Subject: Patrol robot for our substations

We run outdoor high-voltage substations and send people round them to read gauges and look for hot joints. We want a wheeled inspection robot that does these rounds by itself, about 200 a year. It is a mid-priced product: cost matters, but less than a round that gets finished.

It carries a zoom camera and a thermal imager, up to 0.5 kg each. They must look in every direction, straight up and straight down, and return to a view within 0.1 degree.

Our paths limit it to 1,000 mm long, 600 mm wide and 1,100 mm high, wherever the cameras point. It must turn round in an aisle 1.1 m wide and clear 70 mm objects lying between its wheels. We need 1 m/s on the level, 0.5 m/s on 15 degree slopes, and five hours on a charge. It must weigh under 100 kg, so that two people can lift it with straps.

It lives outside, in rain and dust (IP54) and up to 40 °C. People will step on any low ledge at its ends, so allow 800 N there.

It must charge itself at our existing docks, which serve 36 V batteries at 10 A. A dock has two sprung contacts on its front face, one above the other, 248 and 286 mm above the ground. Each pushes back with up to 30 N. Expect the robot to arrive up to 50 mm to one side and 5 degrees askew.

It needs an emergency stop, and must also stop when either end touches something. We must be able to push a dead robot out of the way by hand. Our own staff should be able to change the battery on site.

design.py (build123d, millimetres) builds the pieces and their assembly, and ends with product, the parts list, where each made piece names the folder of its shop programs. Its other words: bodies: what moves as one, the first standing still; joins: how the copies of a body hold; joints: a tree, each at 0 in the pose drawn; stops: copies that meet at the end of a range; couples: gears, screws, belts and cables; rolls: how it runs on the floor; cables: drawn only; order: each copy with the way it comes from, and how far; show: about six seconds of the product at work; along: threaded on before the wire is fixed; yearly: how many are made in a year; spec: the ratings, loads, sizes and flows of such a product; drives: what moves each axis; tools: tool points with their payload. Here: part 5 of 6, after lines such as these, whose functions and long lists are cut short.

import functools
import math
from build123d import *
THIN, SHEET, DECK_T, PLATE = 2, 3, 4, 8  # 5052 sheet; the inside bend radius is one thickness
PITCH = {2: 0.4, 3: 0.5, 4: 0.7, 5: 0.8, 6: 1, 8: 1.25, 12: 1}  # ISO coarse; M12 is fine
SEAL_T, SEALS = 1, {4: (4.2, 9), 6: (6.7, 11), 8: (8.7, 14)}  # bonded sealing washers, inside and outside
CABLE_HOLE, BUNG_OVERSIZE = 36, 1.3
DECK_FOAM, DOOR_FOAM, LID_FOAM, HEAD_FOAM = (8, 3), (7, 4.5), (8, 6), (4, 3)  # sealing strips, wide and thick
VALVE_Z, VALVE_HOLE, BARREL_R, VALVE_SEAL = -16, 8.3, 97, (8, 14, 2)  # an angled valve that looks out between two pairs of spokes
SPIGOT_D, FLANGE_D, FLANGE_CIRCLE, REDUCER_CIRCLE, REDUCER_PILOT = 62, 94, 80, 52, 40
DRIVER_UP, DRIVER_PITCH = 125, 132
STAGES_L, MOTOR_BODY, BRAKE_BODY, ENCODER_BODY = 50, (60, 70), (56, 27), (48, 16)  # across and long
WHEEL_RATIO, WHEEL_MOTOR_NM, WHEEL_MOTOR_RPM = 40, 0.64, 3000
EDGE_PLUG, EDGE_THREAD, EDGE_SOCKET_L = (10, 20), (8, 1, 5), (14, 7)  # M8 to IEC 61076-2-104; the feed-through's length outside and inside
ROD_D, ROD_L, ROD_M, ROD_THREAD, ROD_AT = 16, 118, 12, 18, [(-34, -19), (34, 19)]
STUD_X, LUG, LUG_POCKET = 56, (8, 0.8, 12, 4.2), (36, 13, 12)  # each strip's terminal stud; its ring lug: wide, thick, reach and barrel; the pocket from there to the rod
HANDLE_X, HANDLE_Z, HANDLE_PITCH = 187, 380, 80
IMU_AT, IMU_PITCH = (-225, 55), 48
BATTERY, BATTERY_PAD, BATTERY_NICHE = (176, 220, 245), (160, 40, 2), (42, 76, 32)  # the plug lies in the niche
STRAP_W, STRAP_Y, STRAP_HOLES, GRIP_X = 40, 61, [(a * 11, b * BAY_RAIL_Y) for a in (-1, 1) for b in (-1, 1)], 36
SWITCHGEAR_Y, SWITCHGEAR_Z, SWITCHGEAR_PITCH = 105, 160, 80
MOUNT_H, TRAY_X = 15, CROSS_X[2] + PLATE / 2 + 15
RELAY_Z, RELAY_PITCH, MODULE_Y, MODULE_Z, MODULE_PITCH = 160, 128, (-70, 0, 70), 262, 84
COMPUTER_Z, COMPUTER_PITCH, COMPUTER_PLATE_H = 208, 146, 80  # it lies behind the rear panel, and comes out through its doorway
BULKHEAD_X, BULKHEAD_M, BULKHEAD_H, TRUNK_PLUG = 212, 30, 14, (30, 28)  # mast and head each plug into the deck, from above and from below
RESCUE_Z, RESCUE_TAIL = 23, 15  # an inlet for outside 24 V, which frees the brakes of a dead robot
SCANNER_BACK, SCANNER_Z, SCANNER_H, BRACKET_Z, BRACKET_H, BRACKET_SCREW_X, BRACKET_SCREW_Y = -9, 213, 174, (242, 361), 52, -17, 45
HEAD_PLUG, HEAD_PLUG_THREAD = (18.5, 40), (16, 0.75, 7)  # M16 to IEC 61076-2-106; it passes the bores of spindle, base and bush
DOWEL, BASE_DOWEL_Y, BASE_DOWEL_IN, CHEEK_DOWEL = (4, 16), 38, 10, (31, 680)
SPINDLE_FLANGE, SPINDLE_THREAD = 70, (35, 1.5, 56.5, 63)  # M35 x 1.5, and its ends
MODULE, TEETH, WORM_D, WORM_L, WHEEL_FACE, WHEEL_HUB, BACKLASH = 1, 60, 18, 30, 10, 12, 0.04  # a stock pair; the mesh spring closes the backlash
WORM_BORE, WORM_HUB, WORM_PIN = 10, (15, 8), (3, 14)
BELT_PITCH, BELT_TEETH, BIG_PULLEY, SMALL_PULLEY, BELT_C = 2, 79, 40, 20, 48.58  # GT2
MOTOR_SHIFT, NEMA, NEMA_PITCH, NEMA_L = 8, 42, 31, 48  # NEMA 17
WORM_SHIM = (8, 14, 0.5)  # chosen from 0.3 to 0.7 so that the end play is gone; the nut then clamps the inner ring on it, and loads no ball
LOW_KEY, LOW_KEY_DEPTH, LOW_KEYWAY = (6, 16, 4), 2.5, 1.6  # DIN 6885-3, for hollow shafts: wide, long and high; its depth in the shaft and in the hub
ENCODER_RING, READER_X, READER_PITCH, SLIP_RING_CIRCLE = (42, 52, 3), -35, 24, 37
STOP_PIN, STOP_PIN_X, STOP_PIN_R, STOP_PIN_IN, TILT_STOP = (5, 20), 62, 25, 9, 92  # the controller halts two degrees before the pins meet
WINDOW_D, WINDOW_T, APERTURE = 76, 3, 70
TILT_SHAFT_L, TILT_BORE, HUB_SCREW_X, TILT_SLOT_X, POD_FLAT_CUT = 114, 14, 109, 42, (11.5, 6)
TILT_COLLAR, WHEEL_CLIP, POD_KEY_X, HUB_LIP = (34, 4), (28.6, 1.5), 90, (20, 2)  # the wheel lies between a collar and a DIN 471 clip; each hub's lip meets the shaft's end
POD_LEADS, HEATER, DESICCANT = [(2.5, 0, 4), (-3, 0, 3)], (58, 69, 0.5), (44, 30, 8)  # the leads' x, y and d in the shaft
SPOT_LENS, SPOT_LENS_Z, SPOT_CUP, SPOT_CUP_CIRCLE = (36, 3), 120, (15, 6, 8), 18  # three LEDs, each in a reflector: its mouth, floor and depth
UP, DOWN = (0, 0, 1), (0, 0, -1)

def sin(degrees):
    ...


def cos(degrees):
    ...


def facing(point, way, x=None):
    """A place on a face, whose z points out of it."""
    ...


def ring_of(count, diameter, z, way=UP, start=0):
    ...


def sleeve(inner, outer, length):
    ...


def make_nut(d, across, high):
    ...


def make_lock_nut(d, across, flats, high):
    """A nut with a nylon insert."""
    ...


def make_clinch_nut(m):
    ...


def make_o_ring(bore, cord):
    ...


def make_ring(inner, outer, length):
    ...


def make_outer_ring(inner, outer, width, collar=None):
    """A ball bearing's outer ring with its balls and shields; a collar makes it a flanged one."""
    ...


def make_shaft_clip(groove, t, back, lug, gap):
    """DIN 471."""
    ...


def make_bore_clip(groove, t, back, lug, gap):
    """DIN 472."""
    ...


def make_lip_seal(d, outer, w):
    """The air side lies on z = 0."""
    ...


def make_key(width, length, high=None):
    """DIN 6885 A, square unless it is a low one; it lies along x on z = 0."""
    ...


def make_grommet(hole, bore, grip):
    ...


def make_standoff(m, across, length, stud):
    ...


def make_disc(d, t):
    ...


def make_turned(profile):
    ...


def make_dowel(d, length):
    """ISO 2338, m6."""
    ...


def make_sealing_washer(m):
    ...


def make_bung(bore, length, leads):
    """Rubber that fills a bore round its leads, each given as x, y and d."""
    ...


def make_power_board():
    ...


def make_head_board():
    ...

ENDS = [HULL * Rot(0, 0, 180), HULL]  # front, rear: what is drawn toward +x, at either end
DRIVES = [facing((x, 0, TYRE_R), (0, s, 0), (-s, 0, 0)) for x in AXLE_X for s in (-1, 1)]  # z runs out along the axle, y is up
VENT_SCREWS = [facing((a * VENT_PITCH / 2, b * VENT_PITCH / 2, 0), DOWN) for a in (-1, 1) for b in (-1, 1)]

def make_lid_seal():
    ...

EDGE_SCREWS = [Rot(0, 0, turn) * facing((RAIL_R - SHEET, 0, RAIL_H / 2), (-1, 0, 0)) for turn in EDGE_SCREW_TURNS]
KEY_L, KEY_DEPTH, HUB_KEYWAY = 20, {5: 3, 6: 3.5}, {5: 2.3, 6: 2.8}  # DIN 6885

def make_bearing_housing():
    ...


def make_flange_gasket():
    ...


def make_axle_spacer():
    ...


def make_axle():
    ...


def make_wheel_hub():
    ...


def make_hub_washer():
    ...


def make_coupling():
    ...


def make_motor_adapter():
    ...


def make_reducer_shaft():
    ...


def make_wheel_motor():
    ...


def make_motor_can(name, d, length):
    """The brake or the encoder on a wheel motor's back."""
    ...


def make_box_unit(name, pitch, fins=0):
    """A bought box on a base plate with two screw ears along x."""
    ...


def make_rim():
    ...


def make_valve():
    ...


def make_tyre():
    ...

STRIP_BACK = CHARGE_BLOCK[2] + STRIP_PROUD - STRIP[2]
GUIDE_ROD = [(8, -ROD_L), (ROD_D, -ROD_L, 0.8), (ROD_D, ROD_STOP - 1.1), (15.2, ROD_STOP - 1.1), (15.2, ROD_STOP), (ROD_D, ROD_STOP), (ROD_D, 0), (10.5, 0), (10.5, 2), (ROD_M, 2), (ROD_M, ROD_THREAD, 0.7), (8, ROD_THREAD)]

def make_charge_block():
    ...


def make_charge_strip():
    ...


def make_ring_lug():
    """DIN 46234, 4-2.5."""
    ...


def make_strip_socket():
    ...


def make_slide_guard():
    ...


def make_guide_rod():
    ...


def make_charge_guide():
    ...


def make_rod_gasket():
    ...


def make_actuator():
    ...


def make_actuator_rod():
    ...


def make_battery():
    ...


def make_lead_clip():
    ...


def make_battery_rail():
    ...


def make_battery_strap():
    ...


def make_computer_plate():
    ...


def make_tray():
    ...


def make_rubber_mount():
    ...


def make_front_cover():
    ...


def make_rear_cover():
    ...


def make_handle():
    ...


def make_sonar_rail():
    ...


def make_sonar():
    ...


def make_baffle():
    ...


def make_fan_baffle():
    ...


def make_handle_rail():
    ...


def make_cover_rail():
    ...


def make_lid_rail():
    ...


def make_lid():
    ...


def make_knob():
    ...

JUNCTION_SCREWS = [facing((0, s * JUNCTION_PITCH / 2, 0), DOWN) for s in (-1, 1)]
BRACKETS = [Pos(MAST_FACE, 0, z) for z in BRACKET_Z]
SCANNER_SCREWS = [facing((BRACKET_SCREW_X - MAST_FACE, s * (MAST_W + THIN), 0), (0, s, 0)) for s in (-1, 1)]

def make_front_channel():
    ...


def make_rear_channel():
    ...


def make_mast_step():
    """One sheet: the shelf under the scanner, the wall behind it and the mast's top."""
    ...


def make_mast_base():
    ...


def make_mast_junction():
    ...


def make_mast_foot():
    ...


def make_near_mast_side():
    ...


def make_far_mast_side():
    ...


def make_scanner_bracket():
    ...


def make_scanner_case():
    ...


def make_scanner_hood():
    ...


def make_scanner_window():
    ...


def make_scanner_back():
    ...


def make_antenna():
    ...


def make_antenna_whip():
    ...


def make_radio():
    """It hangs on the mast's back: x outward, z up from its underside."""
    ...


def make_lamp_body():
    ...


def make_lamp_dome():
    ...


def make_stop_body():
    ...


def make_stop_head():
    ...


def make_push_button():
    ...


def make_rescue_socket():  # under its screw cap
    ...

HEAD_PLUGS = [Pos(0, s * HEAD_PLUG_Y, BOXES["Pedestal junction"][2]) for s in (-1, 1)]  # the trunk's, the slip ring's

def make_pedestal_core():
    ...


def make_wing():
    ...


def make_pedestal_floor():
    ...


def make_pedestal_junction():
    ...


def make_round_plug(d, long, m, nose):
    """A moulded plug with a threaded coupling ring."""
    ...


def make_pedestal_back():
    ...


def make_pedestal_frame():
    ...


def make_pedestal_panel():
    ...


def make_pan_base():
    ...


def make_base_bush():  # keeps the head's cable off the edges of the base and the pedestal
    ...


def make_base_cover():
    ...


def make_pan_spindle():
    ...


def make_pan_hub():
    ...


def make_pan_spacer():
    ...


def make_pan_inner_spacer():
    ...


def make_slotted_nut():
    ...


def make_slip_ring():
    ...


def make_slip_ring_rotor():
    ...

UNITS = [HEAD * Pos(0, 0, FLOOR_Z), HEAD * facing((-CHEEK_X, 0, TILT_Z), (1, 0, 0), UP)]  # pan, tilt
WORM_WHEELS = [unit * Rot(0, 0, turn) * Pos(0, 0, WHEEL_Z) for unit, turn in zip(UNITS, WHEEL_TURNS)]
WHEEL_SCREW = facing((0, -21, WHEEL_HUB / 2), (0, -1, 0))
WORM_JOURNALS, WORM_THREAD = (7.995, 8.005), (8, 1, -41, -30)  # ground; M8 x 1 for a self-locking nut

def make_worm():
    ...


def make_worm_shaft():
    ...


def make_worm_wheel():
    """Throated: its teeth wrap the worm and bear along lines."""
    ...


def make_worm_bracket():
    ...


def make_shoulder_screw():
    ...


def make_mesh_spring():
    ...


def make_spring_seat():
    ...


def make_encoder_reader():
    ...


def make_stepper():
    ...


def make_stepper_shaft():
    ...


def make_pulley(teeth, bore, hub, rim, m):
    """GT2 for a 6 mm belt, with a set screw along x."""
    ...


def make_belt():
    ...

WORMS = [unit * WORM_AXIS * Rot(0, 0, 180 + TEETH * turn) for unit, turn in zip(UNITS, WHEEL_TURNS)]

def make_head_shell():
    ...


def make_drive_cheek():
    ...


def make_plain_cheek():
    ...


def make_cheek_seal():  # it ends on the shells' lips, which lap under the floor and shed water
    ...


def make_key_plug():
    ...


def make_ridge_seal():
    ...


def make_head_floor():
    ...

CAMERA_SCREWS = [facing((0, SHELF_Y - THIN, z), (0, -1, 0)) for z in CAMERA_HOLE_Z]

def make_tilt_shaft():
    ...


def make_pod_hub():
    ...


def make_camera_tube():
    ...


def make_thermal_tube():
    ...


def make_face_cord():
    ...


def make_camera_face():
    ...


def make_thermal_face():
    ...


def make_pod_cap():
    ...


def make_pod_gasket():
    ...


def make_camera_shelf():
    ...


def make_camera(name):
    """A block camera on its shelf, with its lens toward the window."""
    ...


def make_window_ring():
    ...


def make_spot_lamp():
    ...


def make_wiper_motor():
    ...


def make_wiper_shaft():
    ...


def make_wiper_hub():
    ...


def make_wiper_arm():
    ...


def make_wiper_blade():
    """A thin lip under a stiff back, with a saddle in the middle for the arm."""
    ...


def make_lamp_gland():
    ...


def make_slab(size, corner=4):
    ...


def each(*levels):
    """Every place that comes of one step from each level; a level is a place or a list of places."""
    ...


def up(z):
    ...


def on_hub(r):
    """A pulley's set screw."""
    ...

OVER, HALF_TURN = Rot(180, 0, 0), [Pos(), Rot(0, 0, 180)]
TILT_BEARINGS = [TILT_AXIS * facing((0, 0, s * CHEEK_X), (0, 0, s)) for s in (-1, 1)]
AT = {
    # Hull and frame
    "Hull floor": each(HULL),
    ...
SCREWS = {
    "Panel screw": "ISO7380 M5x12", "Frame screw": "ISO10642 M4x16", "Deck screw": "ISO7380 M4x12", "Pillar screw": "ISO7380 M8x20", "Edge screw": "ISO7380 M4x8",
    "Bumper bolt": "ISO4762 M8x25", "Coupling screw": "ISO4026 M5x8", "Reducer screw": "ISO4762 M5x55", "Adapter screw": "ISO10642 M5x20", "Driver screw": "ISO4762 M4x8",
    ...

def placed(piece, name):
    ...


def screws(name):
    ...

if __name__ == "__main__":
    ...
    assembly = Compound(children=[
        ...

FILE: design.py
        *placed(make_reducer_shaft(), "Reducer shaft"),  # Reducer shaft
        *placed(make_wheel_motor(), "Wheel motor"),  # Wheel motor
        *placed(make_motor_can("Wheel brake", *BRAKE_BODY), "Wheel brake"),  # Wheel brake
        *placed(make_motor_can("Wheel encoder", *ENCODER_BODY), "Wheel encoder"),  # Wheel encoder
        *placed(make_coupling(), "Coupling"),  # Coupling
        *screws("Coupling screw"),  # Coupling screw
        *placed(make_motor_adapter(), "Motor adapter"),  # Motor adapter
        *screws("Reducer screw"),  # Reducer screw
        *screws("Adapter screw"),  # Adapter screw
        *placed(make_box_unit("Servo driver", DRIVER_PITCH), "Servo driver"),  # Servo driver
        *screws("Driver screw"),  # Driver screw
        *placed(make_bearing_housing(), "Bearing housing"),  # Bearing housing
        *placed(make_flange_gasket(), "Flange gasket"),  # Flange gasket
        *placed(make_sealing_washer(6), "Housing washer"),  # Housing washer
        *screws("Housing screw"),  # Housing screw
        *placed(make_lip_seal(30, 40, 7), "Axle seal"),  # Axle seal
        *placed(make_axle(), "Axle"),  # Axle
        *placed(make_ring(25, 32, 12), "Axle inner ring"),  # Axle inner ring
        *placed(make_outer_ring(32, 47, 12), "Axle outer ring"),  # Axle outer ring
        *placed(make_axle_spacer(), "Axle spacer"),  # Axle spacer
        *placed(make_shaft_clip(23.9, 1.2, 3, 4.4, 4.2), "Axle clip"),  # Axle clip
        *placed(make_bore_clip(49.5, 1.75, 4.4, 6.4, 7.3), "Housing clip"),  # Housing clip
        *placed(make_key(5, KEY_L), "Coupling key"),  # Coupling key
        *placed(make_key(6, KEY_L), "Hub key"),  # Hub key
        *placed(make_wheel_hub(), "Wheel hub"),  # Wheel hub
        *placed(make_hub_washer(), "Hub washer"),  # Hub washer
        *screws("Hub screw"),  # Hub screw
        *placed(make_rim(), "Rim"),  # Rim
        *placed(make_tyre(), "Tyre"),  # Tyre
        *placed(make_valve(), "Valve"),  # Valve
        *placed(make_turned(sleeve(*VALVE_SEAL)), "Valve seal"),  # Valve seal
        *placed(make_nut(8, 13, 4), "Valve nut"),  # Valve nut
        *screws("Wheel bolt"),  # Wheel bolt
        *placed(make_charge_block(), "Charge block"),  # Charge block
        *placed(make_charge_strip(), "Charge strip"),  # Charge strip
        *screws("Strip screw"),  # Strip screw
        *screws("Strip stud"),  # Strip stud
        *placed(make_ring_lug(), "Strip lug"),  # Strip lug
        *placed(make_lock_nut(4, 7, 3.2, 5), "Strip nut"),  # Strip nut
        *placed(make_guide_rod(), "Guide rod"),  # Guide rod
        *placed(make_bung(min(GUIDE_ROD)[0], 12, [(0, 0, 3)]), "Rod bung"),  # Rod bung
        *placed(make_shaft_clip(15.2, 1, 2.2, 3.7, 3.3), "Rod clip"),  # Rod clip
        *placed(make_charge_guide(), "Charge guide"),  # Charge guide
        *placed(make_rod_gasket(), "Rod gasket"),  # Rod gasket
        *screws("Guide screw"),  # Guide screw
        *placed(make_actuator(), "Actuator"),  # Actuator
        *placed(make_actuator_rod(), "Actuator rod"),  # Actuator rod
        *screws("Actuator screw"),  # Actuator screw
        *placed(make_strip_socket(), "Strip socket"),  # Strip socket
        *screws("Strip socket screw"),  # Strip socket screw
        *placed(make_slide_guard(), "Slide guard"),  # Slide guard
        *screws("Guard screw"),  # Guard screw
        *placed(make_ring(6.4, 17, 3), "Block washer"),  # Block washer
        *screws("Block screw"),  # Block screw
        *placed(make_battery(), "Battery"),  # Battery
        *placed(make_lead_clip(), "Lead clip"),  # Lead clip
        *screws("Lead clip screw"),  # Lead clip screw
        *placed(make_slab(BATTERY_PAD), "Battery pad"),  # Battery pad
        *placed(make_battery_rail(), "Battery rail"),  # Battery rail
        *screws("Battery rail screw"),  # Battery rail screw
        *placed(make_battery_strap(), "Battery strap"),  # Battery strap
        *screws("Battery screw"),  # Battery screw
        *screws("Strap screw"),  # Strap screw
        *placed(make_standoff(4, 7, 10, 8), "Power post"),  # Power post
        *placed(make_power_board(), "Power board"),  # Power board
        *screws("Power board screw"),  # Power board screw
        *placed(make_box_unit("Contactor", SWITCHGEAR_PITCH), "Contactor"),  # Contactor
        *placed(make_box_unit("Main fuse", SWITCHGEAR_PITCH), "Main fuse"),  # Main fuse
        *screws("Switchgear screw"),  # Switchgear screw
        *placed(make_rubber_mount(), "Rubber mount"),  # Rubber mount
        *placed(make_tray(), "Tray"),  # Tray
        *placed(make_clinch_nut(4), "Tray nut"),  # Tray nut
        *screws("Tray screw"),  # Tray screw
        *placed(make_box_unit("Safety relay", RELAY_PITCH), "Safety relay"),  # Safety relay
        *placed(make_computer_plate(), "Computer plate"),  # Computer plate
        *placed(make_clinch_nut(4), "Computer nut"),  # Computer nut
        *screws("Computer plate screw"),  # Computer plate screw
        *placed(make_box_unit("Computer", COMPUTER_PITCH, 12), "Computer"),  # Computer
        *screws("Computer screw"),  # Computer screw
        *placed(make_box_unit("Motion controller", MODULE_PITCH), "Motion controller"),  # Motion controller
        *placed(make_box_unit("Network switch", MODULE_PITCH), "Network switch"),  # Network switch
        *placed(make_box_unit("Converter", MODULE_PITCH, 7), "Converter"),  # Converter
        *screws("Module screw"),  # Module screw
        *placed(make_box_unit("Inertial unit", IMU_PITCH), "Inertial unit"),  # Inertial unit
        *screws("Inertial unit screw"),  # Inertial unit screw
        *placed(make_sonar_rail(), "Sonar rail"),  # Sonar rail
        *placed(make_sonar(), "Sonar"),  # Sonar
        *placed(make_nut(18, 24, 4), "Sonar nut"),  # Sonar nut
        *placed(make_baffle(), "Baffle"),  # Baffle
        *placed(make_fan_baffle(), "Fan baffle"),  # Fan baffle
        *screws("Foot screw"),  # Foot screw
        *placed(make_cover_rail(), "Cover rail"),  # Cover rail
        *placed(make_lid_rail(), "Lid rail"),  # Lid rail
        *screws("Rail screw"),  # Rail screw
        *placed(make_front_cover(), "Front cover"),  # Front cover
        *placed(make_rear_cover(), "Rear cover"),  # Rear cover
        *screws("Cover screw"),  # Cover screw
        *placed(make_handle(), "Handle"),  # Handle
        *placed(make_handle_rail(), "Handle rail"),  # Handle rail
        *screws("Handle screw"),  # Handle screw
        *screws("Handle rail screw"),  # Handle rail screw
        *placed(make_lid(), "Lid"),  # Lid
        *placed(make_lid_seal(), "Lid seal"),  # Lid seal
        *placed(make_knob(), "Knob"),  # Knob
        *placed(make_mast_base(), "Mast base"),  # Mast base
        *placed(make_front_channel(), "Front channel"),  # Front channel
        *placed(make_rear_channel(), "Rear channel"),  # Rear channel

        *placed(make_mast_step(), "Mast step"),  # Mast step
        *placed(make_clinch_nut(4), "Front channel nut"),  # Front channel nut
        *placed(make_clinch_nut(4), "Rear channel nut"),  # Rear channel nut
        *placed(make_clinch_nut(5), "Step nut"),  # Step nut
        *placed(make_mast_junction(), "Mast junction"),  # Mast junction
        *screws("Junction screw"),  # Junction screw
        *placed(make_grommet(CABLE_HOLE, 30, 2 * PLATE), "Foot grommet"),  # Foot grommet
        *placed(make_mast_foot(), "Mast foot"),  # Mast foot
        *screws("Mast base screw"),  # Mast base screw
        *screws("Mast foot screw"),  # Mast foot screw
        *placed(make_near_mast_side(), "Near mast side"),  # Near mast side
        *placed(make_far_mast_side(), "Far mast side"),  # Far mast side
        *screws("Mast screw"),  # Mast screw
        *placed(make_scanner_bracket(), "Scanner bracket"),  # Scanner bracket
        *screws("Bracket screw"),  # Bracket screw
        *placed(make_scanner_back(), "Scanner back"),  # Scanner back
        *placed(make_scanner_case(), "Scanner case"),  # Scanner case
        *placed(make_scanner_hood(), "Scanner hood"),  # Scanner hood
        *placed(make_scanner_window(), "Scanner window"),  # Scanner window
        *screws("Scanner screw"),  # Scanner screw
        *placed(make_radio(), "Radio"),  # Radio
        *screws("Radio screw"),  # Radio screw
        *placed(make_antenna(), "Antenna"),  # Antenna
        *placed(make_antenna_whip(), "Antenna whip"),  # Antenna whip
        *placed(make_nut(8, 13, 4), "Antenna nut"),  # Antenna nut
        *placed(make_lamp_body(), "Lamp body"),  # Lamp body
        *placed(make_lamp_dome(), "Lamp dome"),  # Lamp dome
        *placed(make_nut(22, 27, 5), "Lamp nut"),  # Lamp nut
        *placed(make_stop_body(), "Stop body"),  # Stop body
        *placed(make_stop_head(), "Stop head"),  # Stop head
        *placed(make_nut(22, 27, 5), "Stop nut"),  # Stop nut
        *placed(make_push_button(), "Push button"),  # Push button
        *placed(make_nut(16, 19, 3), "Button nut"),  # Button nut
        *placed(make_rescue_socket(), "Rescue socket"),  # Rescue socket
        *placed(make_nut(16, 19, 3), "Rescue nut"),  # Rescue nut
        *placed(make_sonar(), "Microphone"),  # Microphone
        *placed(make_nut(18, 24, 4), "Microphone nut"),  # Microphone nut
        *placed(make_pedestal_floor(), "Pedestal floor"),  # Pedestal floor
        *placed(make_pedestal_core(), "Pedestal core"),  # Pedestal core
        *placed(make_pedestal_junction(), "Pedestal junction"),  # Pedestal junction
        *screws("Pedestal junction screw"),  # Pedestal junction screw
        *placed(make_round_plug(*HEAD_PLUG, *HEAD_PLUG_THREAD[::2]), "Head plug"),  # Head plug
        *placed(make_wing(), "Wing"),  # Wing
        *placed(make_pedestal_back(), "Pedestal back"),  # Pedestal back
        *placed(make_pedestal_frame(), "Pedestal frame"),  # Pedestal frame
        *placed(make_pedestal_panel(), "Pedestal panel"),  # Pedestal panel
        *screws("Pedestal screw"),  # Pedestal screw
        *screws("Pedestal bolt"),  # Pedestal bolt
        *placed(make_pan_base(), "Pan base"),  # Pan base
        *placed(make_base_cover(), "Base cover"),  # Base cover
        *screws("Base cover screw"),  # Base cover screw
        *placed(make_dowel(*DOWEL), "Base dowel"),  # Base dowel
        *placed(make_base_bush(), "Base bush"),  # Base bush
        *screws("Base screw"),  # Base screw
        *placed(make_lock_nut(6, 10, 5.2, 7), "Base nut"),  # Base nut
        *placed(make_pan_spindle(), "Pan spindle"),  # Pan spindle
        *screws("Spindle screw"),  # Spindle screw
        *placed(make_pan_hub(), "Pan hub"),  # Pan hub
        *placed(make_ring(35, 41, 10), "Pan inner ring"),  # Pan inner ring
        *placed(make_outer_ring(41, 55, 10), "Pan outer ring"),  # Pan outer ring
        *placed(make_pan_spacer(), "Pan spacer"),  # Pan spacer
        *placed(make_pan_inner_spacer(), "Pan inner spacer"),  # Pan inner spacer
        *placed(make_bore_clip(58, 2, 5, 6.8, 8), "Pan clip"),  # Pan clip
        *placed(make_lip_seal(40, 55, 7), "Pan seal"),  # Pan seal
        *placed(make_slotted_nut(), "Slotted nut"),  # Slotted nut
        *placed(make_slip_ring(), "Slip ring"),  # Slip ring
        *placed(make_slip_ring_rotor(), "Slip ring rotor"),  # Slip ring rotor
        *screws("Slip ring screw"),  # Slip ring screw
        *placed(make_worm_wheel(), "Worm wheel"),  # Worm wheel
        *screws("Wheel screw"),  # Wheel screw
        *placed(make_key(*LOW_KEY), "Wheel key"),  # Wheel key
        *placed(make_shaft_clip(*WHEEL_CLIP, 3.5, 5, 4.8), "Wheel clip"),  # Wheel clip
        *placed(make_ring(*ENCODER_RING), "Encoder ring"),  # Encoder ring
        *placed(make_worm_bracket(), "Worm bracket"),  # Worm bracket
        *placed(make_shoulder_screw(), "Unit screw"),  # Unit screw
        *placed(make_shoulder_screw(), "Tilt unit screw"),  # Tilt unit screw
        *screws("Spring stud"),  # Spring stud
        *placed(make_mesh_spring(), "Mesh spring"),  # Mesh spring
        *placed(make_spring_seat(), "Spring seat"),  # Spring seat
        *screws("Spring seat screw"),  # Spring seat screw
        *screws("Mesh stop"),  # Mesh stop
        *placed(make_nut(5, 8, 2.5), "Mesh stop nut"),  # Mesh stop nut
        *placed(make_worm(), "Worm"),  # Worm
        *placed(make_worm_shaft(), "Worm shaft"),  # Worm shaft
        *placed(make_dowel(*WORM_PIN), "Worm pin"),  # Worm pin
        *placed(make_ring(8, 12.5, 7), "Worm inner ring"),  # Worm inner ring
        *placed(make_outer_ring(12.5, 22, 7, 25), "Worm outer ring"),  # Worm outer ring
        *placed(make_shaft_clip(7.6, 0.8, 1.5, 3.2, 1.8), "Worm clip"),  # Worm clip
        *placed(make_lock_nut(8, 13, 5.5, 8), "Worm nut"),  # Worm nut
        *placed(make_turned(sleeve(*WORM_SHIM)), "Worm shim"),  # Worm shim
        *placed(make_pulley(BIG_PULLEY, 8, 18, 28, 4), "Large pulley"),  # Large pulley
        *screws("Large pulley screw"),  # Large pulley screw
        *placed(make_pulley(SMALL_PULLEY, 5, 16, 16, 3), "Small pulley"),  # Small pulley
        *screws("Small pulley screw"),  # Small pulley screw
        *placed(make_belt(), "Belt"),  # Belt
        *placed(make_stepper(), "Stepper"),  # Stepper
        *placed(make_stepper_shaft(), "Stepper shaft"),  # Stepper shaft
        *screws("Stepper screw"),  # Stepper screw
        *placed(make_encoder_reader(), "Encoder reader"),  # Encoder reader
        *screws("Reader screw"),  # Reader screw
        *placed(make_head_floor(), "Head floor"),  # Head floor
        *screws("Pan hub screw"),  # Pan hub screw
        *placed(make_standoff(3, 5.5, 8, 6), "Head post"),  # Head post
        *placed(make_head_board(), "Head board"),  # Head board
        *screws("Head board screw"),  # Head board screw
        *placed(make_drive_cheek(), "Drive cheek"),  # Drive cheek
        *placed(make_plain_cheek(), "Plain cheek"),  # Plain cheek
        *screws("Cheek screw"),  # Cheek screw
        *placed(make_dowel(*DOWEL), "Cheek dowel"),  # Cheek dowel
        *placed(make_dowel(*STOP_PIN), "Cheek pin"),  # Cheek pin
        *placed(make_cheek_seal(), "Cheek seal"),  # Cheek seal
        *placed(make_ridge_seal(), "Ridge seal"),  # Ridge seal
        *placed(make_head_shell(), "Head shell"),  # Head shell
        *screws("Shell screw"),  # Shell screw
        *placed(make_key_plug(), "Key plug"),  # Key plug
        *placed(make_tilt_shaft(), "Tilt shaft"),  # Tilt shaft
        *placed(make_dowel(*STOP_PIN), "Tilt pin"),  # Tilt pin
        *placed(make_bung(TILT_BORE, 8, POD_LEADS), "Shaft bung"),  # Shaft bung
        *placed(make_ring(25, 28.8, 7), "Tilt inner ring"),  # Tilt inner ring
        *placed(make_outer_ring(28.8, 37, 7), "Tilt outer ring"),  # Tilt outer ring
        *placed(make_lip_seal(25, 33, 4), "Tilt seal"),  # Tilt seal
        *placed(make_pod_hub(), "Pod hub"),  # Pod hub
        *placed(make_key(*LOW_KEY), "Pod key"),  # Pod key
        *placed(make_o_ring(33.5, 1.5), "Spigot ring"),  # Spigot ring
        *placed(make_o_ring(24.5, 1.5), "Bore ring"),  # Bore ring
        *screws("Pod hub screw"),  # Pod hub screw
        *screws("Pod set screw"),  # Pod set screw
        *placed(make_camera_tube(), "Camera tube"),  # Camera tube
        *placed(make_thermal_tube(), "Thermal tube"),  # Thermal tube
        *placed(make_camera_face(), "Camera face"),  # Camera face
        *placed(make_thermal_face(), "Thermal face"),  # Thermal face
        *placed(make_face_cord(), "Face cord"),  # Face cord
        *placed(make_sealing_washer(4), "Face washer"),  # Face washer
        *screws("Face screw"),  # Face screw
        *placed(make_disc(WINDOW_D, WINDOW_T), "Camera window"),  # Camera window
        *placed(make_window_ring(), "Window ring"),  # Window ring
        *placed(make_disc(50, 2), "Thermal window"),  # Thermal window
        *placed(make_turned(sleeve(*HEATER)), "Window heater"),  # Window heater
        *placed(make_camera_shelf(), "Camera shelf"),  # Camera shelf
        *screws("Shelf screw"),  # Shelf screw
        *placed(make_camera("Zoom camera"), "Zoom camera"),  # Zoom camera
        *placed(make_camera("Thermal imager"), "Thermal imager"),  # Thermal imager
        *screws("Camera screw"),  # Camera screw
        *placed(make_pod_gasket(), "Pod gasket"),  # Pod gasket
        *placed(make_pod_cap(), "Pod cap"),  # Pod cap
        *placed(make_slab(DESICCANT), "Desiccant"),  # Desiccant
        *screws("Cap screw"),  # Cap screw
        *placed(make_spot_lamp(), "Spot lamp"),  # Spot lamp
        *placed(make_disc(*SPOT_LENS), "Spot lens"),  # Spot lens
        *placed(make_lamp_gland(), "Lamp gland"),  # Lamp gland
        *screws("Spot screw"),  # Spot screw
        *placed(make_wiper_motor(), "Wiper motor"),  # Wiper motor
        *placed(make_o_ring(7.5, 1.5), "Servo ring"),  # Servo ring
        *screws("Servo screw"),  # Servo screw
        *placed(make_wiper_shaft(), "Wiper shaft"),  # Wiper shaft
        *placed(make_wiper_hub(), "Wiper hub"),  # Wiper hub
        *placed(make_wiper_arm(), "Wiper arm"),  # Wiper arm
        *screws("Wiper screw"),  # Wiper screw
        *screws("Arm screw"),  # Arm screw
        *placed(make_wiper_blade(), "Wiper blade"),  # Wiper blade
    ])


# ==== The pieces
SHEET_AL, BAR_AL, SECTION_AL, STAINLESS = "aluminium 5052-H32", "aluminium 6061-T6", "aluminium 6063-T6", "stainless steel 303"
BLACK, BLUE, WHITE, PALE = "#1b1c20 paint", "#2f86d6 paint", "#efede0 paint", "#c9d3dc paint"
GEAR_MOTOR = f"servo gear motor 36 V 200 W {WHEEL_MOTOR_RPM} rpm, right-angle planetary reducer {WHEEL_RATIO}:1, with 24 V 7 W spring brake of 0.5 N m, and encoder"
ROD_ACTUATOR = "electric rod actuator 24 V 1 A, 150 N, stroke 80, with end switches"
LASER_SCANNER = "outdoor laser scanner 190 degrees, 80 m, 24 V 22 W, Ethernet"
SIGNAL_LAMP, EMERGENCY_STOP = "dome signal lamp 42, green LED 24 V 1 W, M22", "emergency stop button M22 with mushroom head and two normally closed contacts, 24 V 3 A"
PAN_BEARING, WORM_BEARING = "ball bearing 6907-2RS, 35 x 55 x 10", "flanged ball bearing F608-2Z, 8 x 22 x 7"
CAPSULE, STEPPER = "capsule slip ring 22, 18 ways of 2 A, for Ethernet", "stepper motor NEMA 17, 48 long, 24 V drive, 1.7 A, 0.55 N m"
PACK = "battery pack LiFePO4 36 V 50 Ah with two webbing handles, protection board, thermistor and gauge on CAN, a covered 50 A 58 V bolt-down fuse in its plus, and two charge ports, each fused and behind its own blocking diode"
ROOF_FAN = "roof filter fan 60 mm, 24 V 3 W, 25 m3/h, IP54, with its side-entry hood and foot gasket"
SAFETY_RELAY = "configurable safety relay 24 V 3 W: a pulse-tested two-channel stop input, two 8k2 edge inputs, monitored reset and feedback loop, five force-guided contact pairs of 6 A, two signal outputs"
WHIP = "whip antenna 5.8 GHz, M8 stud, with its sealing ring"
FILL_LAMP, WIPER_DRIVE = "LED spot lamp 24 V 10 W with its foot", "sealed wiper servo 24 V 2 W, 20 rpm, flange with two ears, grooved 10 mm nose, D shaft, with its own driver and angle sensor; it sweeps 90 degrees and parks itself"


def thread(d, places, length, pitch=None, male=False):
    """Threads that run from each place against its z."""
    return [{"male": male, "d": d, "pitch": pitch or PITCH[d], "from": list(at.position), "to": list((at * up(-length)).position)} for at in places]


def made(material, finish="aluminium", threads=None):
    return {"material": material, "finish": finish, **({"threads": threads} if threads else {})}


def bought(name, material, finish, grams, threads=None):
    return {"bought": name, "grams": grams, **made(material, finish, threads)}


def clip(name, grams):
    return {**bought(name, "spring steel", "blackened steel", grams), "flexible": True}


def foam(size, grams):
    return bought(f"self-adhesive closed-cell foam strip {size[0]} x {size[1]}", "foam", "black rubber", grams)


def panel_nut(d, pitch, high, grams):
    return bought(f"panel nut M{d} x {pitch}", "brass", "nickel", grams, thread(d, [up(high)], high, pitch))


def sealing_washer(m, grams):
    return bought(f"bonded sealing washer M{m}, {SEALS[m][0]} x {SEALS[m][1]} x {SEAL_T}, stainless with an EPDM lip", "stainless steel 304", "stainless steel", grams)


def standoff(m, across, length, stud, grams):
    return bought(f"brass board post M{m}, {length} high, {across} across flats, with a stud of {stud}", "brass", "brass", grams, thread(m, [Pos()], stud, male=True) + thread(m, [up(length)], length - 2))


HARNESS_PLUG = bought("keyed cable plug, 41 ways of 5 A, IP67, with an M20 x 1 coupling ring", "PA6", "black plastic", 30, thread(20, [Pos()], 8, 1, True))
SHOULDER_SCREW = bought("shoulder screw 5 x 8, M4 x 6", "stainless steel 304", "stainless steel", 3.6, thread(4, [Pos()], 6, male=True))
THIN_KEY = bought("low parallel key DIN 6885-3 A 6 x 4 x 16, stainless, fitted without play", "stainless steel 304", "stainless steel", 2.8)
CAMERA_THREADS = thread(3, each(CAMERA_SCREWS, up(-THIN)), 6)
PIECES = {
    "Hull floor": made(SHEET_AL, BLACK),
    "Drain valve": bought("snap-in duckbill drain valve for a 12 mm hole, 3 mm grip", "rubber EPDM", "black rubber", 1.2),
    "Near hull side": made(SHEET_AL, BLACK),
    "Far hull side": made(SHEET_AL, BLACK),
    "Front panel": made(SHEET_AL, BLACK),
    "Rear panel": made(SHEET_AL, BLACK),
    "Door frame": made(SHEET_AL, BLACK),
    "Door seal": foam(DOOR_FOAM, 3),
    "Near side plate": made(SHEET_AL),
    "Far side plate": made(SHEET_AL),
    "Cross member": made(SHEET_AL),
    "Frame shim": made(SHEET_AL),
    "Deck": made(SHEET_AL, BLACK),
    "Deck seal": foam(DECK_FOAM, 6),
    "Coaming": made(SHEET_AL, BLACK),
    "Bulkhead": bought("keyed feed-through connector M30, 41 ways of 5 A, IP67, with its O-ring and a side socket", "PA6", "black plastic", 45, thread(BULKHEAD_M, [Pos()], BULKHEAD_H, 1.5, True) + thread(20, each([Pos(), OVER], up(BULKHEAD_H)), 9, 1)),
    "Bulkhead nut": panel_nut(BULKHEAD_M, 1.5, 5, 17),
    "Upper plug": HARNESS_PLUG,
    "Lower plug": HARNESS_PLUG,
    "Fan": bought(ROOF_FAN, "ABS", "black plastic", 85, thread(3, VENT_SCREWS, 8)),
    "Fan rotor": bought(ROOF_FAN, "PBT", "black plastic", 12),
    "Fan filter": bought("snap-in louvred filter cassette 68 x 34 with a washable pleated G3 mat, for the roof fan", "ABS", "black plastic", 9),
    "Air outlet": bought("roof outlet 60 mm, IP54, with its non-return flap, louvred hood and foot gasket", "ABS", "black plastic", 65, thread(3, VENT_SCREWS, 8)),
    "Deck washer": sealing_washer(4, 0.3),
    "Pillar": made(BAR_AL, "black anodised aluminium"),
    "Pedestal pillar": made(BAR_AL, "black anodised aluminium"),
    "Pillar washer": sealing_washer(8, 0.6),
    "Charging socket": bought("capped charging socket 60 V 20 A, two poles, keyed, M30", "PA6", "black plastic", 70, thread(30, [Pos()], 30, 1.5, True)),
    "Isolator": bought("battery isolator switch 48 V 100 A, M30", "PA6", "black plastic", 110, thread(30, [Pos()], 30, 1.5, True)),
    "Socket nut": panel_nut(30, 1.5, 5, 17),
    "Front bumper": made(SHEET_AL, BLACK),
    "Rear bumper": made(SHEET_AL, BLACK),
    "Bumper foot": made(SHEET_AL, BLACK),
    "Front rib": made(SHEET_AL, BLACK),
    "Rear rib": made(SHEET_AL, BLACK),
    "Bumper beam": made(SHEET_AL, BLACK),
    "Bumper rail": made(SHEET_AL, BLACK),
    "Safety edge": bought("safety edge switch 22 x 18, 500 long, normally open with an 8k2 end resistor, on its tapped strip", "rubber EPDM", "black rubber", 210, thread(4, each(EDGE_SCREWS, up(-SHEET)), 6.8)),
    "Edge socket": bought("keyed feed-through connector M8 x 1, three ways, IP67, with its O-ring", "brass", "nickel", 12,
                          thread(EDGE_THREAD[0], [Pos()], EDGE_SOCKET_L[1] + EDGE_THREAD[2], EDGE_THREAD[1], True) + thread(EDGE_THREAD[0], [up(EDGE_SOCKET_L[0])], EDGE_THREAD[2] + 0.5, EDGE_THREAD[1])),
    "Edge socket nut": panel_nut(*EDGE_THREAD[:2], 3, 1.4),
    "Edge plug": bought("moulded cable plug M8 x 1, three pins, IP67", "PA6", "black plastic", 3, thread(EDGE_THREAD[0], [Pos()], EDGE_THREAD[2], EDGE_THREAD[1], True)),
    "Panel plug": bought("moulded cable socket M8 x 1, three ways, IP67", "PA6", "black plastic", 3, thread(EDGE_THREAD[0], [Pos()], EDGE_THREAD[2], EDGE_THREAD[1])),
    "Reducer": bought(GEAR_MOTOR, "aluminium", "aluminium", 1300, thread(5, ring_of(4, REDUCER_CIRCLE, 0, start=45), 10)),
    "Reducer shaft": bought(GEAR_MOTOR, "steel", "steel", 95),
    "Wheel motor": bought(GEAR_MOTOR, "aluminium", "black paint", 1050),
    "Wheel brake": bought(GEAR_MOTOR, "steel", "zinc steel", 380),
    "Wheel encoder": bought(GEAR_MOTOR, "PA6", "black plastic", 60),
    "Coupling": made("steel C45", "blackened steel"),
    "Motor adapter": made(BAR_AL),
    "Servo driver": bought("servo driver 24-60 V, 10 A, 30 A peak, CAN, with two-channel safe torque off", "aluminium", "black paint", 280),
    "Bearing housing": made(BAR_AL, "black anodised aluminium"),
    "Flange gasket": made("rubber EPDM", "black rubber"),
    "Housing washer": sealing_washer(6, 0.4),
    "Axle seal": bought("rotary shaft seal 30 x 40 x 7, type A, nbr", "rubber NBR", "black rubber", 7),
    "Axle": made("stainless steel 420", "stainless steel"),
    "Axle inner ring": {"bought": "BEARING 6005"},
    "Axle outer ring": {"bought": "BEARING 6005"},
    "Axle spacer": made(BAR_AL),
    "Axle clip": clip("shaft circlip DIN 471 25 x 1.2, groove 23.9 x 1.3", 1.9),
    "Housing clip": clip("bore circlip DIN 472 47 x 1.75, groove 49.5 x 1.85", 7.5),
    "Coupling key": bought("parallel key DIN6885 A 5 x 5 x 20, steel C45", "steel C45", "steel", 3.7),
    "Hub key": bought("parallel key DIN6885 A 6 x 6 x 20, steel C45", "steel C45", "steel", 5.3),
    "Wheel hub": made(BAR_AL, "black anodised aluminium"),
    "Hub washer": made("steel C45", "zinc steel"),
    "Rim": made("aluminium A356", "#c9c8bd paint"),
    "Tyre": bought("tubeless tyre 300 x 66 for a 216 rim, block tread", "rubber NR", "#2b2b2b rubber", 1200),
    "Valve": bought("clamp-in tubeless tyre valve, angled 90 degrees, M8 x 1 for an 8.3 mm hole, with cap", "aluminium", "black anodised aluminium", 8, thread(8, [up(3)], 10, 1, True)),
    "Valve seal": bought("valve sealing washer 8 x 14 x 2", "rubber EPDM", "black rubber", 0.3),
    "Valve nut": {"bought": "ISO4035 M8x1"},
    "Charge block": made("acetal (POM)", "black plastic", thread(ROD_M, [facing((x, y, 0), DOWN) for x, y in ROD_AT], STRIP_BACK - LUG_POCKET[2])),
    "Charge strip": made("copper", "nickel"),
    "Strip lug": bought("tinned crimp ring lug DIN 46234 for M4 and 2.5 mm2", "copper", "nickel", 0.9),
    "Strip nut": {"bought": "ISO10511 M4", "finish": "stainless steel"},
    "Guide rod": made(STAINLESS, "stainless steel", thread(ROD_M, [up(ROD_THREAD)], ROD_THREAD - 2, male=True)),
    "Rod bung": bought("sealing insert for an 8 mm bore and a 3 mm cable", "rubber EPDM", "black rubber", 0.7),
    "Rod clip": clip("shaft circlip DIN 471 16 x 1, groove 15.2 x 1.1", 0.7),
    "Charge guide": made("acetal (POM)", "black plastic"),
    "Rod gasket": made("rubber EPDM", "black rubber"),
    "Actuator": bought(ROD_ACTUATOR, "aluminium", "aluminium", 420),
    "Actuator rod": bought(ROD_ACTUATOR, "stainless steel 304", "stainless steel", 80, thread(6, [Pos()], 14)),
    "Strip socket": bought("single-pole plug-in terminal 2.5 mm2, 24 A: a spring clamp with strain relief, and a coded plug", "PA6", "grey plastic", 12),
    "Slide guard": made(SHEET_AL),
    "Block washer": bought("thick washer DIN 7349 M6, 17 x 3", "stainless steel 304", "stainless steel", 4.6),
    "Battery": bought(PACK, "steel", "#30343a paint", 17000, thread(6, [Pos(0, s * STRAP_Y, BATTERY[2]) for s in (-1, 1)], 10)),
    "Lead clip": {**bought("nylon P-clip for a 6 mm cable, 10 wide, for M4", "PA6", "black plastic", 0.65), "flexible": True},
    "Battery pad": bought("self-adhesive rubber pad 160 x 40 x 2", "rubber EPDM", "black rubber", 15),
    "Battery rail": made(SECTION_AL),
    "Battery strap": made(SHEET_AL),
    "Power post": standoff(4, 7, 10, 8, 3.5),
    "Power board": made("FR4", "green"),
    "Contactor": bought("DC contactor 48 V 100 A, coil 24 V 4 W, with mirror contact and precharge resistor", "PA6", "black plastic", 280),
    "Main fuse": bought("fuse block 58 V with a 40 A, a 10 A and four 15 A fuses and a minus bar", "PA6", "black plastic", 70),
    "Rubber mount": bought("rubber buffer mount 15 x 15 M4, stud 10 mm and tapped hole", "rubber NR", "black rubber", 7, thread(4, [Pos()], 10, male=True) + thread(4, [up(MOUNT_H)], 6)),
    "Tray": made(SHEET_AL),
    "Tray nut": {"bought": "CLINCH M4"},
    "Safety relay": bought(SAFETY_RELAY, "PA6", "yellow plastic", 190),
    "Computer plate": made(SHEET_AL),
    "Computer nut": {"bought": "CLINCH M4"},
    "Computer": bought("fanless industrial computer 24 V 25 W", "aluminium", "#30343a paint", 1100),
    "Motion controller": bought("motion controller 24 V 3 W, CAN, RS-485, 16 inputs and 8 high-side outputs of 24 V 0.5 A", "aluminium", "#30343a paint", 150),
    "Network switch": bought("Ethernet switch, five ports, 24 V 3 W", "aluminium", "#30343a paint", 140),
    "Converter": bought("DC-DC converter 36 V to 24 V 240 W", "aluminium", "aluminium", 260),
    "Inertial unit": bought("inertial sensor unit 24 V 1 W", "aluminium", "orange paint", 50),
    "Sonar rail": made(SHEET_AL, BLACK),
    "Sonar": bought("ultrasonic sensor M18 x 1, 24 V 0.5 W, RS-485", "PBT", "#3a3a3a plastic", 22, thread(18, [Pos()], 24, 1, True)),
    "Sonar nut": panel_nut(18, 1, 4, 8),
    "Baffle": made(SHEET_AL, BLACK),
    "Fan baffle": made(SHEET_AL, BLACK),
    "Cover rail": made(SECTION_AL),
    "Lid rail": made(SECTION_AL),
    "Front cover": made(SHEET_AL, BLUE),
    "Rear cover": made(SHEET_AL, BLUE),
    "Handle": bought("bow handle 80 mm centres, M4", "zinc", "chrome", 75, thread(4, [facing((s * HANDLE_PITCH / 2, 0, 0), DOWN) for s in (-1, 1)], 7)),
    "Handle rail": made(SECTION_AL),
    "Lid": made(SHEET_AL, BLUE),
    "Lid seal": foam(LID_FOAM, 6),
    "Knob": bought("lobed knob 33 with M6 x 12 stud", "PA6", "black plastic", 18, thread(6, [Pos()], 12, male=True)),
    "Mast base": made(SHEET_AL, BLACK),
    "Front channel": made(SHEET_AL, BLACK),
    "Rear channel": made(SHEET_AL, BLACK),
    "Mast step": made(SHEET_AL, BLACK),
    "Front channel nut": {"bought": "CLINCH M4"},
    "Rear channel nut": {"bought": "CLINCH M4"},
    "Step nut": {"bought": "CLINCH M5"},
    "Mast junction": bought("passive distribution box, IP67, one trunk and seven keyed sockets", "PBT", "black plastic", 50, thread(4, JUNCTION_SCREWS, 10)),
    "Foot grommet": bought("open grommet for a 36 mm hole, bore 30, 16 mm grip", "rubber EPDM", "black rubber", 8),
    "Mast foot": made(SHEET_AL, PALE),
    "Near mast side": made(SHEET_AL, BLACK),
    "Far mast side": made(SHEET_AL, BLACK),
    "Scanner bracket": made(SHEET_AL, PALE),
    "Scanner back": bought(LASER_SCANNER, "aluminium", "#1b1c20 paint", 700, thread(5, each(Pos(-SCANNER_BACK, 0, -SCANNER_Z), BRACKETS, SCANNER_SCREWS, up(-THIN)), 9)),
    "Scanner case": bought(LASER_SCANNER, "aluminium", "#e9e4d2 paint", 2300),
    "Scanner hood": bought(LASER_SCANNER, "PC", "black plastic", 400),
    "Scanner window": bought(LASER_SCANNER, "PC", "#14161c plastic", 300),
    "Radio": bought("outdoor wireless bridge 5.8 GHz, 24 V 8 W", "aluminium", "#1c1c1e paint", 520),
    "Antenna nut": {"bought": "ISO4035 M8", "finish": "stainless steel"},
    "Antenna": bought(WHIP, "brass", "#e4e4e0 paint", 40, thread(8, [Pos()], 13, male=True)),
    "Antenna whip": bought(WHIP, "ABS", "#55585e plastic", 8),
    "Lamp body": bought(SIGNAL_LAMP, "PA6", "black plastic", 35, thread(22, [Pos()], 28, 1.5, True)),
    "Lamp dome": bought(SIGNAL_LAMP, "PC", "#1f8a5a plastic", 15),
    "Lamp nut": panel_nut(22, 1.5, 5, 10),
    "Stop body": bought(EMERGENCY_STOP, "PA6", "yellow plastic", 45, thread(22, [Pos()], 13, 1.5, True)),
    "Stop head": bought(EMERGENCY_STOP, "PA6", "red plastic", 15),
    "Stop nut": panel_nut(22, 1.5, 5, 10),
    "Push button": bought("sealed momentary push button M16 x 1, two normally open contacts, 24 V 2 A", "stainless steel 304", "stainless steel", 14, thread(16, [Pos()], 26, 1, True)),
    "Button nut": panel_nut(16, 1, 3, 3),
    "Rescue socket": bought("keyed power inlet M12, 24 V 4 A, IP67, with its screw cap and an M16 x 1.5 neck", "brass", "black paint", 22, thread(16, [Pos()], RESCUE_TAIL, 1.5, True)),
    "Rescue nut": panel_nut(16, 1.5, 3, 3),
    "Microphone": bought("weatherproof microphone M18 x 1, 24 V 0.2 W", "PBT", "black plastic", 20, thread(18, [Pos()], 24, 1, True)),
    "Microphone nut": panel_nut(18, 1, 4, 8),
    "Pedestal floor": made(SHEET_AL, WHITE),
    "Pedestal core": made(SHEET_AL, WHITE),
    "Pedestal junction": bought("passive distribution box, IP67, two unlike keyed M16 sockets of 19 ways and a sensor socket", "PBT", "black plastic", 50,
                                thread(4, JUNCTION_SCREWS, 10) + thread(HEAD_PLUG_THREAD[0], HEAD_PLUGS, HEAD_PLUG_THREAD[2] + 1, HEAD_PLUG_THREAD[1])),
    "Head plug": bought("moulded keyed cable plug M16 x 0.75, 19 ways of 3 A, shielded, IP67", "PA6", "black plastic", 16, thread(HEAD_PLUG_THREAD[0], [Pos()], HEAD_PLUG_THREAD[2], HEAD_PLUG_THREAD[1], True)),
    "Wing": made(SECTION_AL, WHITE),
    "Pedestal back": made(SHEET_AL, WHITE),
    "Pedestal frame": made(SHEET_AL, WHITE),
    "Pedestal panel": made(SHEET_AL, WHITE),
    "Pan base": made(BAR_AL, WHITE),
    "Base cover": made(SHEET_AL, WHITE),
    "Base dowel": {"bought": "ISO2338 4x16"},
    "Base bush": bought("push-in cable grommet for a 24 mm hole, bore 20", "rubber EPDM", "black rubber", 5),
    "Base nut": {"bought": "ISO7040 M6", "finish": "stainless steel"},
    "Pan spindle": made(STAINLESS, "stainless steel", thread(SPINDLE_THREAD[0], [up(SPINDLE_THREAD[3])], SPINDLE_THREAD[3] - SPINDLE_THREAD[2], SPINDLE_THREAD[1], True)),
    "Pan hub": made(BAR_AL, WHITE),
    "Pan inner ring": bought(PAN_BEARING, "bearing steel 100Cr6", "steel", 28),
    "Pan outer ring": bought(PAN_BEARING, "bearing steel 100Cr6", "steel", 46),
    "Pan spacer": made(BAR_AL),
    "Pan inner spacer": made(BAR_AL),
    "Pan clip": clip("bore circlip DIN 472 55 x 2, groove 58 x 2.15", 11),
    "Pan seal": bought("rotary shaft seal 40 x 55 x 7, type A, nbr", "rubber NBR", "black rubber", 12),
    "Slotted nut": bought("slotted nut DIN 70852 M35 x 1.5, 48 x 8", "steel", "steel", 45, thread(35, [up(8)], 8, 1.5)),
    "Slip ring": bought(CAPSULE, "PC", "black plastic", 20),
    "Slip ring rotor": bought(CAPSULE, "PC", "black plastic", 5),
    "Worm wheel": bought("throated worm wheel, module 1, 60 teeth, bronze, bored 30, keywayed and tapped", "phosphor bronze", "bronze", 250, thread(5, [WHEEL_SCREW], 6) + thread(3, ring_of(3, SLIP_RING_CIRCLE, WHEEL_HUB + WHEEL_FACE, start=30), 6.5)),
    "Wheel key": THIN_KEY,
    "Wheel clip": clip("shaft circlip DIN 471 30 x 1.5, groove 28.6 x 1.6", 3.3),
    "Encoder ring": bought("magnetic ring 42 x 52 x 3 with an absolute track", "steel", "black plastic", 14),
    "Worm bracket": made(BAR_AL),
    "Unit screw": SHOULDER_SCREW,
    "Tilt unit screw": SHOULDER_SCREW,
    "Mesh spring": made("spring steel", "steel"),
    "Spring seat": made(BAR_AL),
    "Mesh stop nut": {"bought": "ISO4035 M5"},
    "Worm": bought("worm, module 1, one start, 18 pitch diameter, bore 10, case-hardened and ground, run in synthetic worm-gear grease", "steel", "steel", 47),
    "Worm shaft": made(STAINLESS, "stainless steel", thread(WORM_THREAD[0], [up(WORM_THREAD[3])], WORM_THREAD[3] - WORM_THREAD[2], WORM_THREAD[1], True)),
    "Worm pin": {"bought": "ISO2338 3x14"},
    "Worm inner ring": bought(WORM_BEARING, "bearing steel 100Cr6", "steel", 4),
    "Worm outer ring": bought(WORM_BEARING, "bearing steel 100Cr6", "steel", 9),
    "Worm clip": clip("shaft circlip DIN 471 8 x 0.8, groove 7.6 x 0.9", 0.2),
    "Worm nut": bought("self-locking nut DIN 985 M8 x 1, with nylon insert", "stainless steel 304", "stainless steel", 5, thread(8, [up(8)], 8, 1)),
    "Worm shim": bought("shim ring DIN 988 8 x 14 x 0.5", "steel", "steel", 0.4),
    "Large pulley": bought("timing pulley GT2, 40 teeth, 6 mm belt, bore 8", "aluminium", "aluminium", 15, thread(4, [on_hub(9)], 5)),
    "Small pulley": bought("timing pulley GT2, 20 teeth, 6 mm belt, bore 5", "aluminium", "aluminium", 6, thread(3, [on_hub(8)], 5.5)),
    "Belt": {**bought("timing belt round-tooth 2 mm, 6 wide, endless, 158 long, 79 teeth", "rubber CR", "black rubber", 1.3), "flexible": True},
    "Stepper": bought(STEPPER, "steel", "#2a2a2c paint", 360, thread(3, [Pos(a * NEMA_PITCH / 2, b * NEMA_PITCH / 2) for a in (-1, 1) for b in (-1, 1)], 4.5)),
    "Stepper shaft": bought(STEPPER, "steel", "steel", 6),
    "Encoder reader": bought("absolute encoder read head, 17 bits, SSI, 5 V 0.3 W, with two ears", "PBT", "black plastic", 8),
    "Head floor": made(BAR_AL, WHITE),
    "Head post": standoff(3, 5.5, 8, 6, 1.7),
    "Head board": made("FR4", "green"),
    "Drive cheek": made(BAR_AL, WHITE),
    "Plain cheek": made(BAR_AL, WHITE),
    "Cheek dowel": {"bought": "ISO2338 4x16"},
    "Cheek pin": {"bought": "ISO2338 5x20"},
    "Cheek seal": foam(HEAD_FOAM, 1),
    "Ridge seal": bought("rubber T section 12 x 4, 136 long", "rubber EPDM", "#d8d8d0 rubber", 5),
    "Head shell": made(SHEET_AL, WHITE),
    "Key plug": bought("snap-in rubber plug for an 8 mm hole, 2 mm grip", "rubber EPDM", "#d8d8d0 rubber", 0.5),
    "Tilt shaft": made(STAINLESS, "stainless steel"),
    "Tilt pin": {"bought": "ISO2338 5x20"},
    "Shaft bung": bought("split sealing insert for a 14 mm bore and two cables", "rubber EPDM", "black rubber", 1.4),
    "Tilt inner ring": {"bought": "BEARING 6805"},
    "Tilt outer ring": {"bought": "BEARING 6805"},
    "Tilt seal": bought("rotary shaft seal 25 x 33 x 4, type G, nbr", "rubber NBR", "black rubber", 3),
    "Pod hub": made(BAR_AL, WHITE),
    "Pod key": THIN_KEY,
    "Spigot ring": {"bought": "ORING 33.5x1.5"},
    "Bore ring": {"bought": "ORING 24.5x1.5"},
    "Camera tube": made(SECTION_AL, WHITE),
    "Thermal tube": made(SECTION_AL, WHITE),
    "Camera face": made(BAR_AL, WHITE),
    "Thermal face": made(BAR_AL, WHITE),
    "Face cord": bought("O-ring cord 2 mm, spliced to a ring", "rubber EPDM", "black rubber", 1.4),
    "Face washer": sealing_washer(4, 0.3),
    "Camera window": bought("coated optical window 76 x 3", "glass", "#16233f glass", 34),
    "Window ring": made(SHEET_AL, "#3d4654 paint"),
    "Thermal window": bought("coated germanium window 50 x 2", "glass", "#101828 glass", 21),
    "Window heater": bought("self-adhesive self-limiting PTC demister foil ring 58 x 69, 24 V 2 W, 40 C", "PET", "black plastic", 1),
    "Camera shelf": made(SHEET_AL),
    "Zoom camera": bought("network block camera 1080p, 30 x zoom, 24 V 6 W", "aluminium", "black paint", 320, CAMERA_THREADS),
    "Thermal imager": bought("network thermal camera 640 x 480, 25 mm lens, 24 V 4 W", "aluminium", "black paint", 380, CAMERA_THREADS),
    "Pod gasket": made("rubber EPDM", "black rubber"),
    "Pod cap": made(BAR_AL, WHITE),
    "Desiccant": bought("self-adhesive silica gel pack 44 x 30 x 8", "PET", "white plastic", 10),
    "Spot lamp": bought(FILL_LAMP, "aluminium", WHITE, 260),
    "Spot lens": bought(FILL_LAMP, "glass", "#39424d glass", 10),
    "Lamp gland": bought("cable gland M8 x 1.25 with its O-ring, IP68, for 3 to 4.5 mm", "brass", "nickel", 8, thread(8, [Pos()], 5, male=True)),
    "Wiper motor": bought(WIPER_DRIVE, "steel", "steel", 58),
    "Servo ring": {"bought": "ORING 7.5x1.5"},
    "Wiper shaft": bought(WIPER_DRIVE, "stainless steel 304", "stainless steel", 3),
    "Wiper hub": made(BAR_AL, "black anodised aluminium"),
    "Wiper arm": {**made("spring steel", "black paint"), "flexible": True},
    "Wiper blade": bought("wiper rubber 58 long", "rubber EPDM", "black rubber", 0.5),
    **{name: {"bought": size, "finish": "stainless steel"} for name, size in SCREWS.items()},
}


# ==== What moves together, what holds together, and the order of assembly
ALL = (0, 1)  # a share of a piece's copies: which, out of how many equal ones
CORNERS = ["front near", "front far", "rear near", "rear far"]


def named(names, share=ALL):
    """The copies of the pieces in a comma-separated list."""
    return [f"{name}-{k + 1}" for name in names.split(", ") for n in [len(AT[name]) // share[1]] for k in range(share[0] * n, share[0] * n + n)]


def place(copy):
    name, number = copy.rsplit("-", 1)
    return AT[name][int(number) - 1]

def heading(at, way=UP):
    return [round(v, 5) for v in (at * Pos(*way)).position - at.position]


def put(names, travel=60, way=UP, share=ALL):
    """Steps that bring copies in, each from a way that is given in its own frame."""
    ways = {}
    for copy in named(names, share):
        ways.setdefault(tuple(heading(place(copy), way)), []).append(copy)
    return [{"put": copies, "from": list(start), "travel": travel} for start, copies in ways.items()]


def drive_in(name, share=ALL):
    return put(name, float(SCREWS[name].split("x")[1]) + 2, UP, share)


def reach_in(names, *moves):
    """Copies that come in round a corner; the moves lead outward."""
    return [{"put": named(names), "path": [list(move) for move in moves]}]


def start(names, share=ALL):
    return [{"put": named(names, share)}]


def group(name, steps, way, travel):
    return [{"group": name, "steps": steps}, {"put": ["@" + name], "from": list(way), "travel": travel}]


def fitted(name, extra, travel, way, share=ALL):
    """The steps that fit a piece with its nuts or its seal."""
    return start(name, share) + put(extra, travel, way, share)


def bearing(name, share, travel, way):
    return put(f"{name} inner ring, {name} outer ring", travel, way, share)


def joined(these, those, how):
    """Each of the first copies, to its partner among the second."""
    these, those = named(these), named(those)
    return [[copy, those[k * len(those) // len(these)], how] for k, copy in enumerate(these)]


def hinge(name, on, at, **more):
    return {"name": name, "type": "hinge", "on": on, "moves": name, "at": list(at.position), "axis": heading(at), **more}


X, Y, BACK_X, BACK_Y = (1, 0, 0), (0, 1, 0), (-1, 0, 0), (0, -1, 0)


def gear_motor(k):
    one = (k, 4)
    steps = start("Reducer, Reducer shaft, Wheel motor, Wheel brake, Wheel encoder", one) + put("Coupling", 30, UP, one) + drive_in("Coupling screw", one) + put("Motor adapter", 60, UP, one) + drive_in("Reducer screw", one)
    return put("Servo driver", 30, UP, one) + drive_in("Driver screw", one) + group(f"{CORNERS[k]} motor", steps, heading(DRIVES[k], DOWN), 60) + drive_in("Adapter screw", one)


def wheel(k):
    one, out = (k, 4), heading(DRIVES[k])
    axle = start("Axle", one) + bearing("Axle", (2 * k + 1, 8), 70, DOWN) + put("Axle spacer", 60, DOWN, one) + bearing("Axle", (2 * k, 8), 45, DOWN) + put("Axle clip", 35, DOWN, one) + put("Coupling key", 10, UP, one)
    cartridge = start("Bearing housing", one) + put("Axle seal", 60, UP, one) + group(f"{CORNERS[k]} axle", axle, heading(DRIVES[k], DOWN), 90) + put("Housing clip", 35, DOWN, one) + put("Flange gasket", 55, DOWN, one)
    tyre = start("Rim", one) + put("Valve seal", 5, UP, one) + put("Valve", 15, UP, one) + put("Valve nut", 15, UP, one) + put("Tyre", 70, UP, one)
    return [*group(f"{CORNERS[k]} cartridge", cartridge, out, 60), *put("Housing washer", 5, UP, one), *drive_in("Housing screw", one),
            *put("Hub key", 10, UP, one), *put("Wheel hub", 30, UP, one), *put("Hub washer", 10, UP, one), *drive_in("Hub screw", one),
            *group(f"{CORNERS[k]} wheel", tyre, out, 60), *drive_in("Wheel bolt", one)]


def end_panel(k, end, more):
    """The inner plug goes on with the panel still a hand's width off, on its lead's slack; the edge's own plug last, from under the bumper."""
    one, out = (k, 2), heading(ENDS[k], X)
    bumper = [*start(f"{end} bumper"), *put("Bumper foot", 45, DOWN, one), *put(f"{end} rib", 45, DOWN), *put("Bumper beam", 45, DOWN, one), *put("Bumper rail", 30, DOWN, one),
              *put("Safety edge", 30, X, one), *drive_in("Edge screw", one)]
    panel = start(f"{end} panel") + put("Edge socket", 15, UP, one) + put("Edge socket nut", 12, UP, one) + more + put("Panel plug", 8, UP, one)
    return [*group(f"{end} end", panel, out, 200), *drive_in("Panel screw", one), *group(f"{end} bumper", bumper, out, 30), *drive_in("Bumper bolt", one),
            {"put": named("Edge plug", one), "path": [heading(ENDS[k], (8, 0, 0)), [0, 0, -60]]}]


def cover(k, end):
    one = (k, 2)
    steps = start(f"{end} cover") + put("Handle", 20, UP, one) + put("Handle rail", 20, (0, -cos(45), -sin(45)), one) + drive_in("Handle screw", one)
    return group(f"{end} cover", steps, UP, 90)


def sonars(numbers):
    return [step for k in numbers for step in put("Sonar", 30, UP, (k, 14)) + put("Sonar nut", 21, DOWN, (k, 14))]


def worm_unit(k, name, screw):
    one = (k, 2)
    worm = start("Worm shaft", one) + put("Worm", 65, DOWN, one) + put("Worm pin", 16, UP, one)
    steps = [*start("Worm bracket", one), *drive_in("Spring stud", one), *group(f"{name} worm", worm, heading(WORMS[k]), 90), *put("Worm shim", 25, UP, one), *bearing("Worm", (2 * k, 4), 30, UP), *bearing("Worm", (2 * k + 1, 4), 30, UP),
             *put("Worm clip", 25, UP, one), *put("Worm nut", 12, UP, one), *put("Stepper, Stepper shaft", 30, DOWN, one), *drive_in("Stepper screw", one), *put("Large pulley, Small pulley", 20, UP, one),
             *drive_in("Large pulley screw", one), *drive_in("Small pulley screw", one), {"put": named("Belt", one), "in_place": "wound"}]
    return [*put("Encoder reader", 20, Y, one), *drive_in("Reader screw", one), *group(f"{name} unit", steps, heading(UNITS[k], Y), 80), *put(screw, 16),
            *put("Mesh spring", 10, UP, one), *put("Spring seat", 20, Y, one), *drive_in("Spring seat screw", one), *drive_in("Mesh stop", one), *put("Mesh stop nut", 6, UP, one)]


def worm_wheel(k, name, way):
    return put("Wheel key", 8, UP, (k, 2)) + group(f"{name} wheel", start("Worm wheel", (k, 2)) + put("Encoder ring", 15, DOWN, (k, 2)), heading(WORM_WHEELS[k], way), 70) + drive_in("Wheel screw", (k, 2))


def cheek(k, name, more):
    fitted_cheek = start(f"{name} cheek") + put("Cheek seal", 10, BACK_X, (k, 2)) + more
    return group(f"{name} cheek", fitted_cheek + put("Tilt seal", 15, UP, (k, 2)) + bearing("Tilt", (k, 2), 15, DOWN), heading(TILT_BEARINGS[k]), 60)
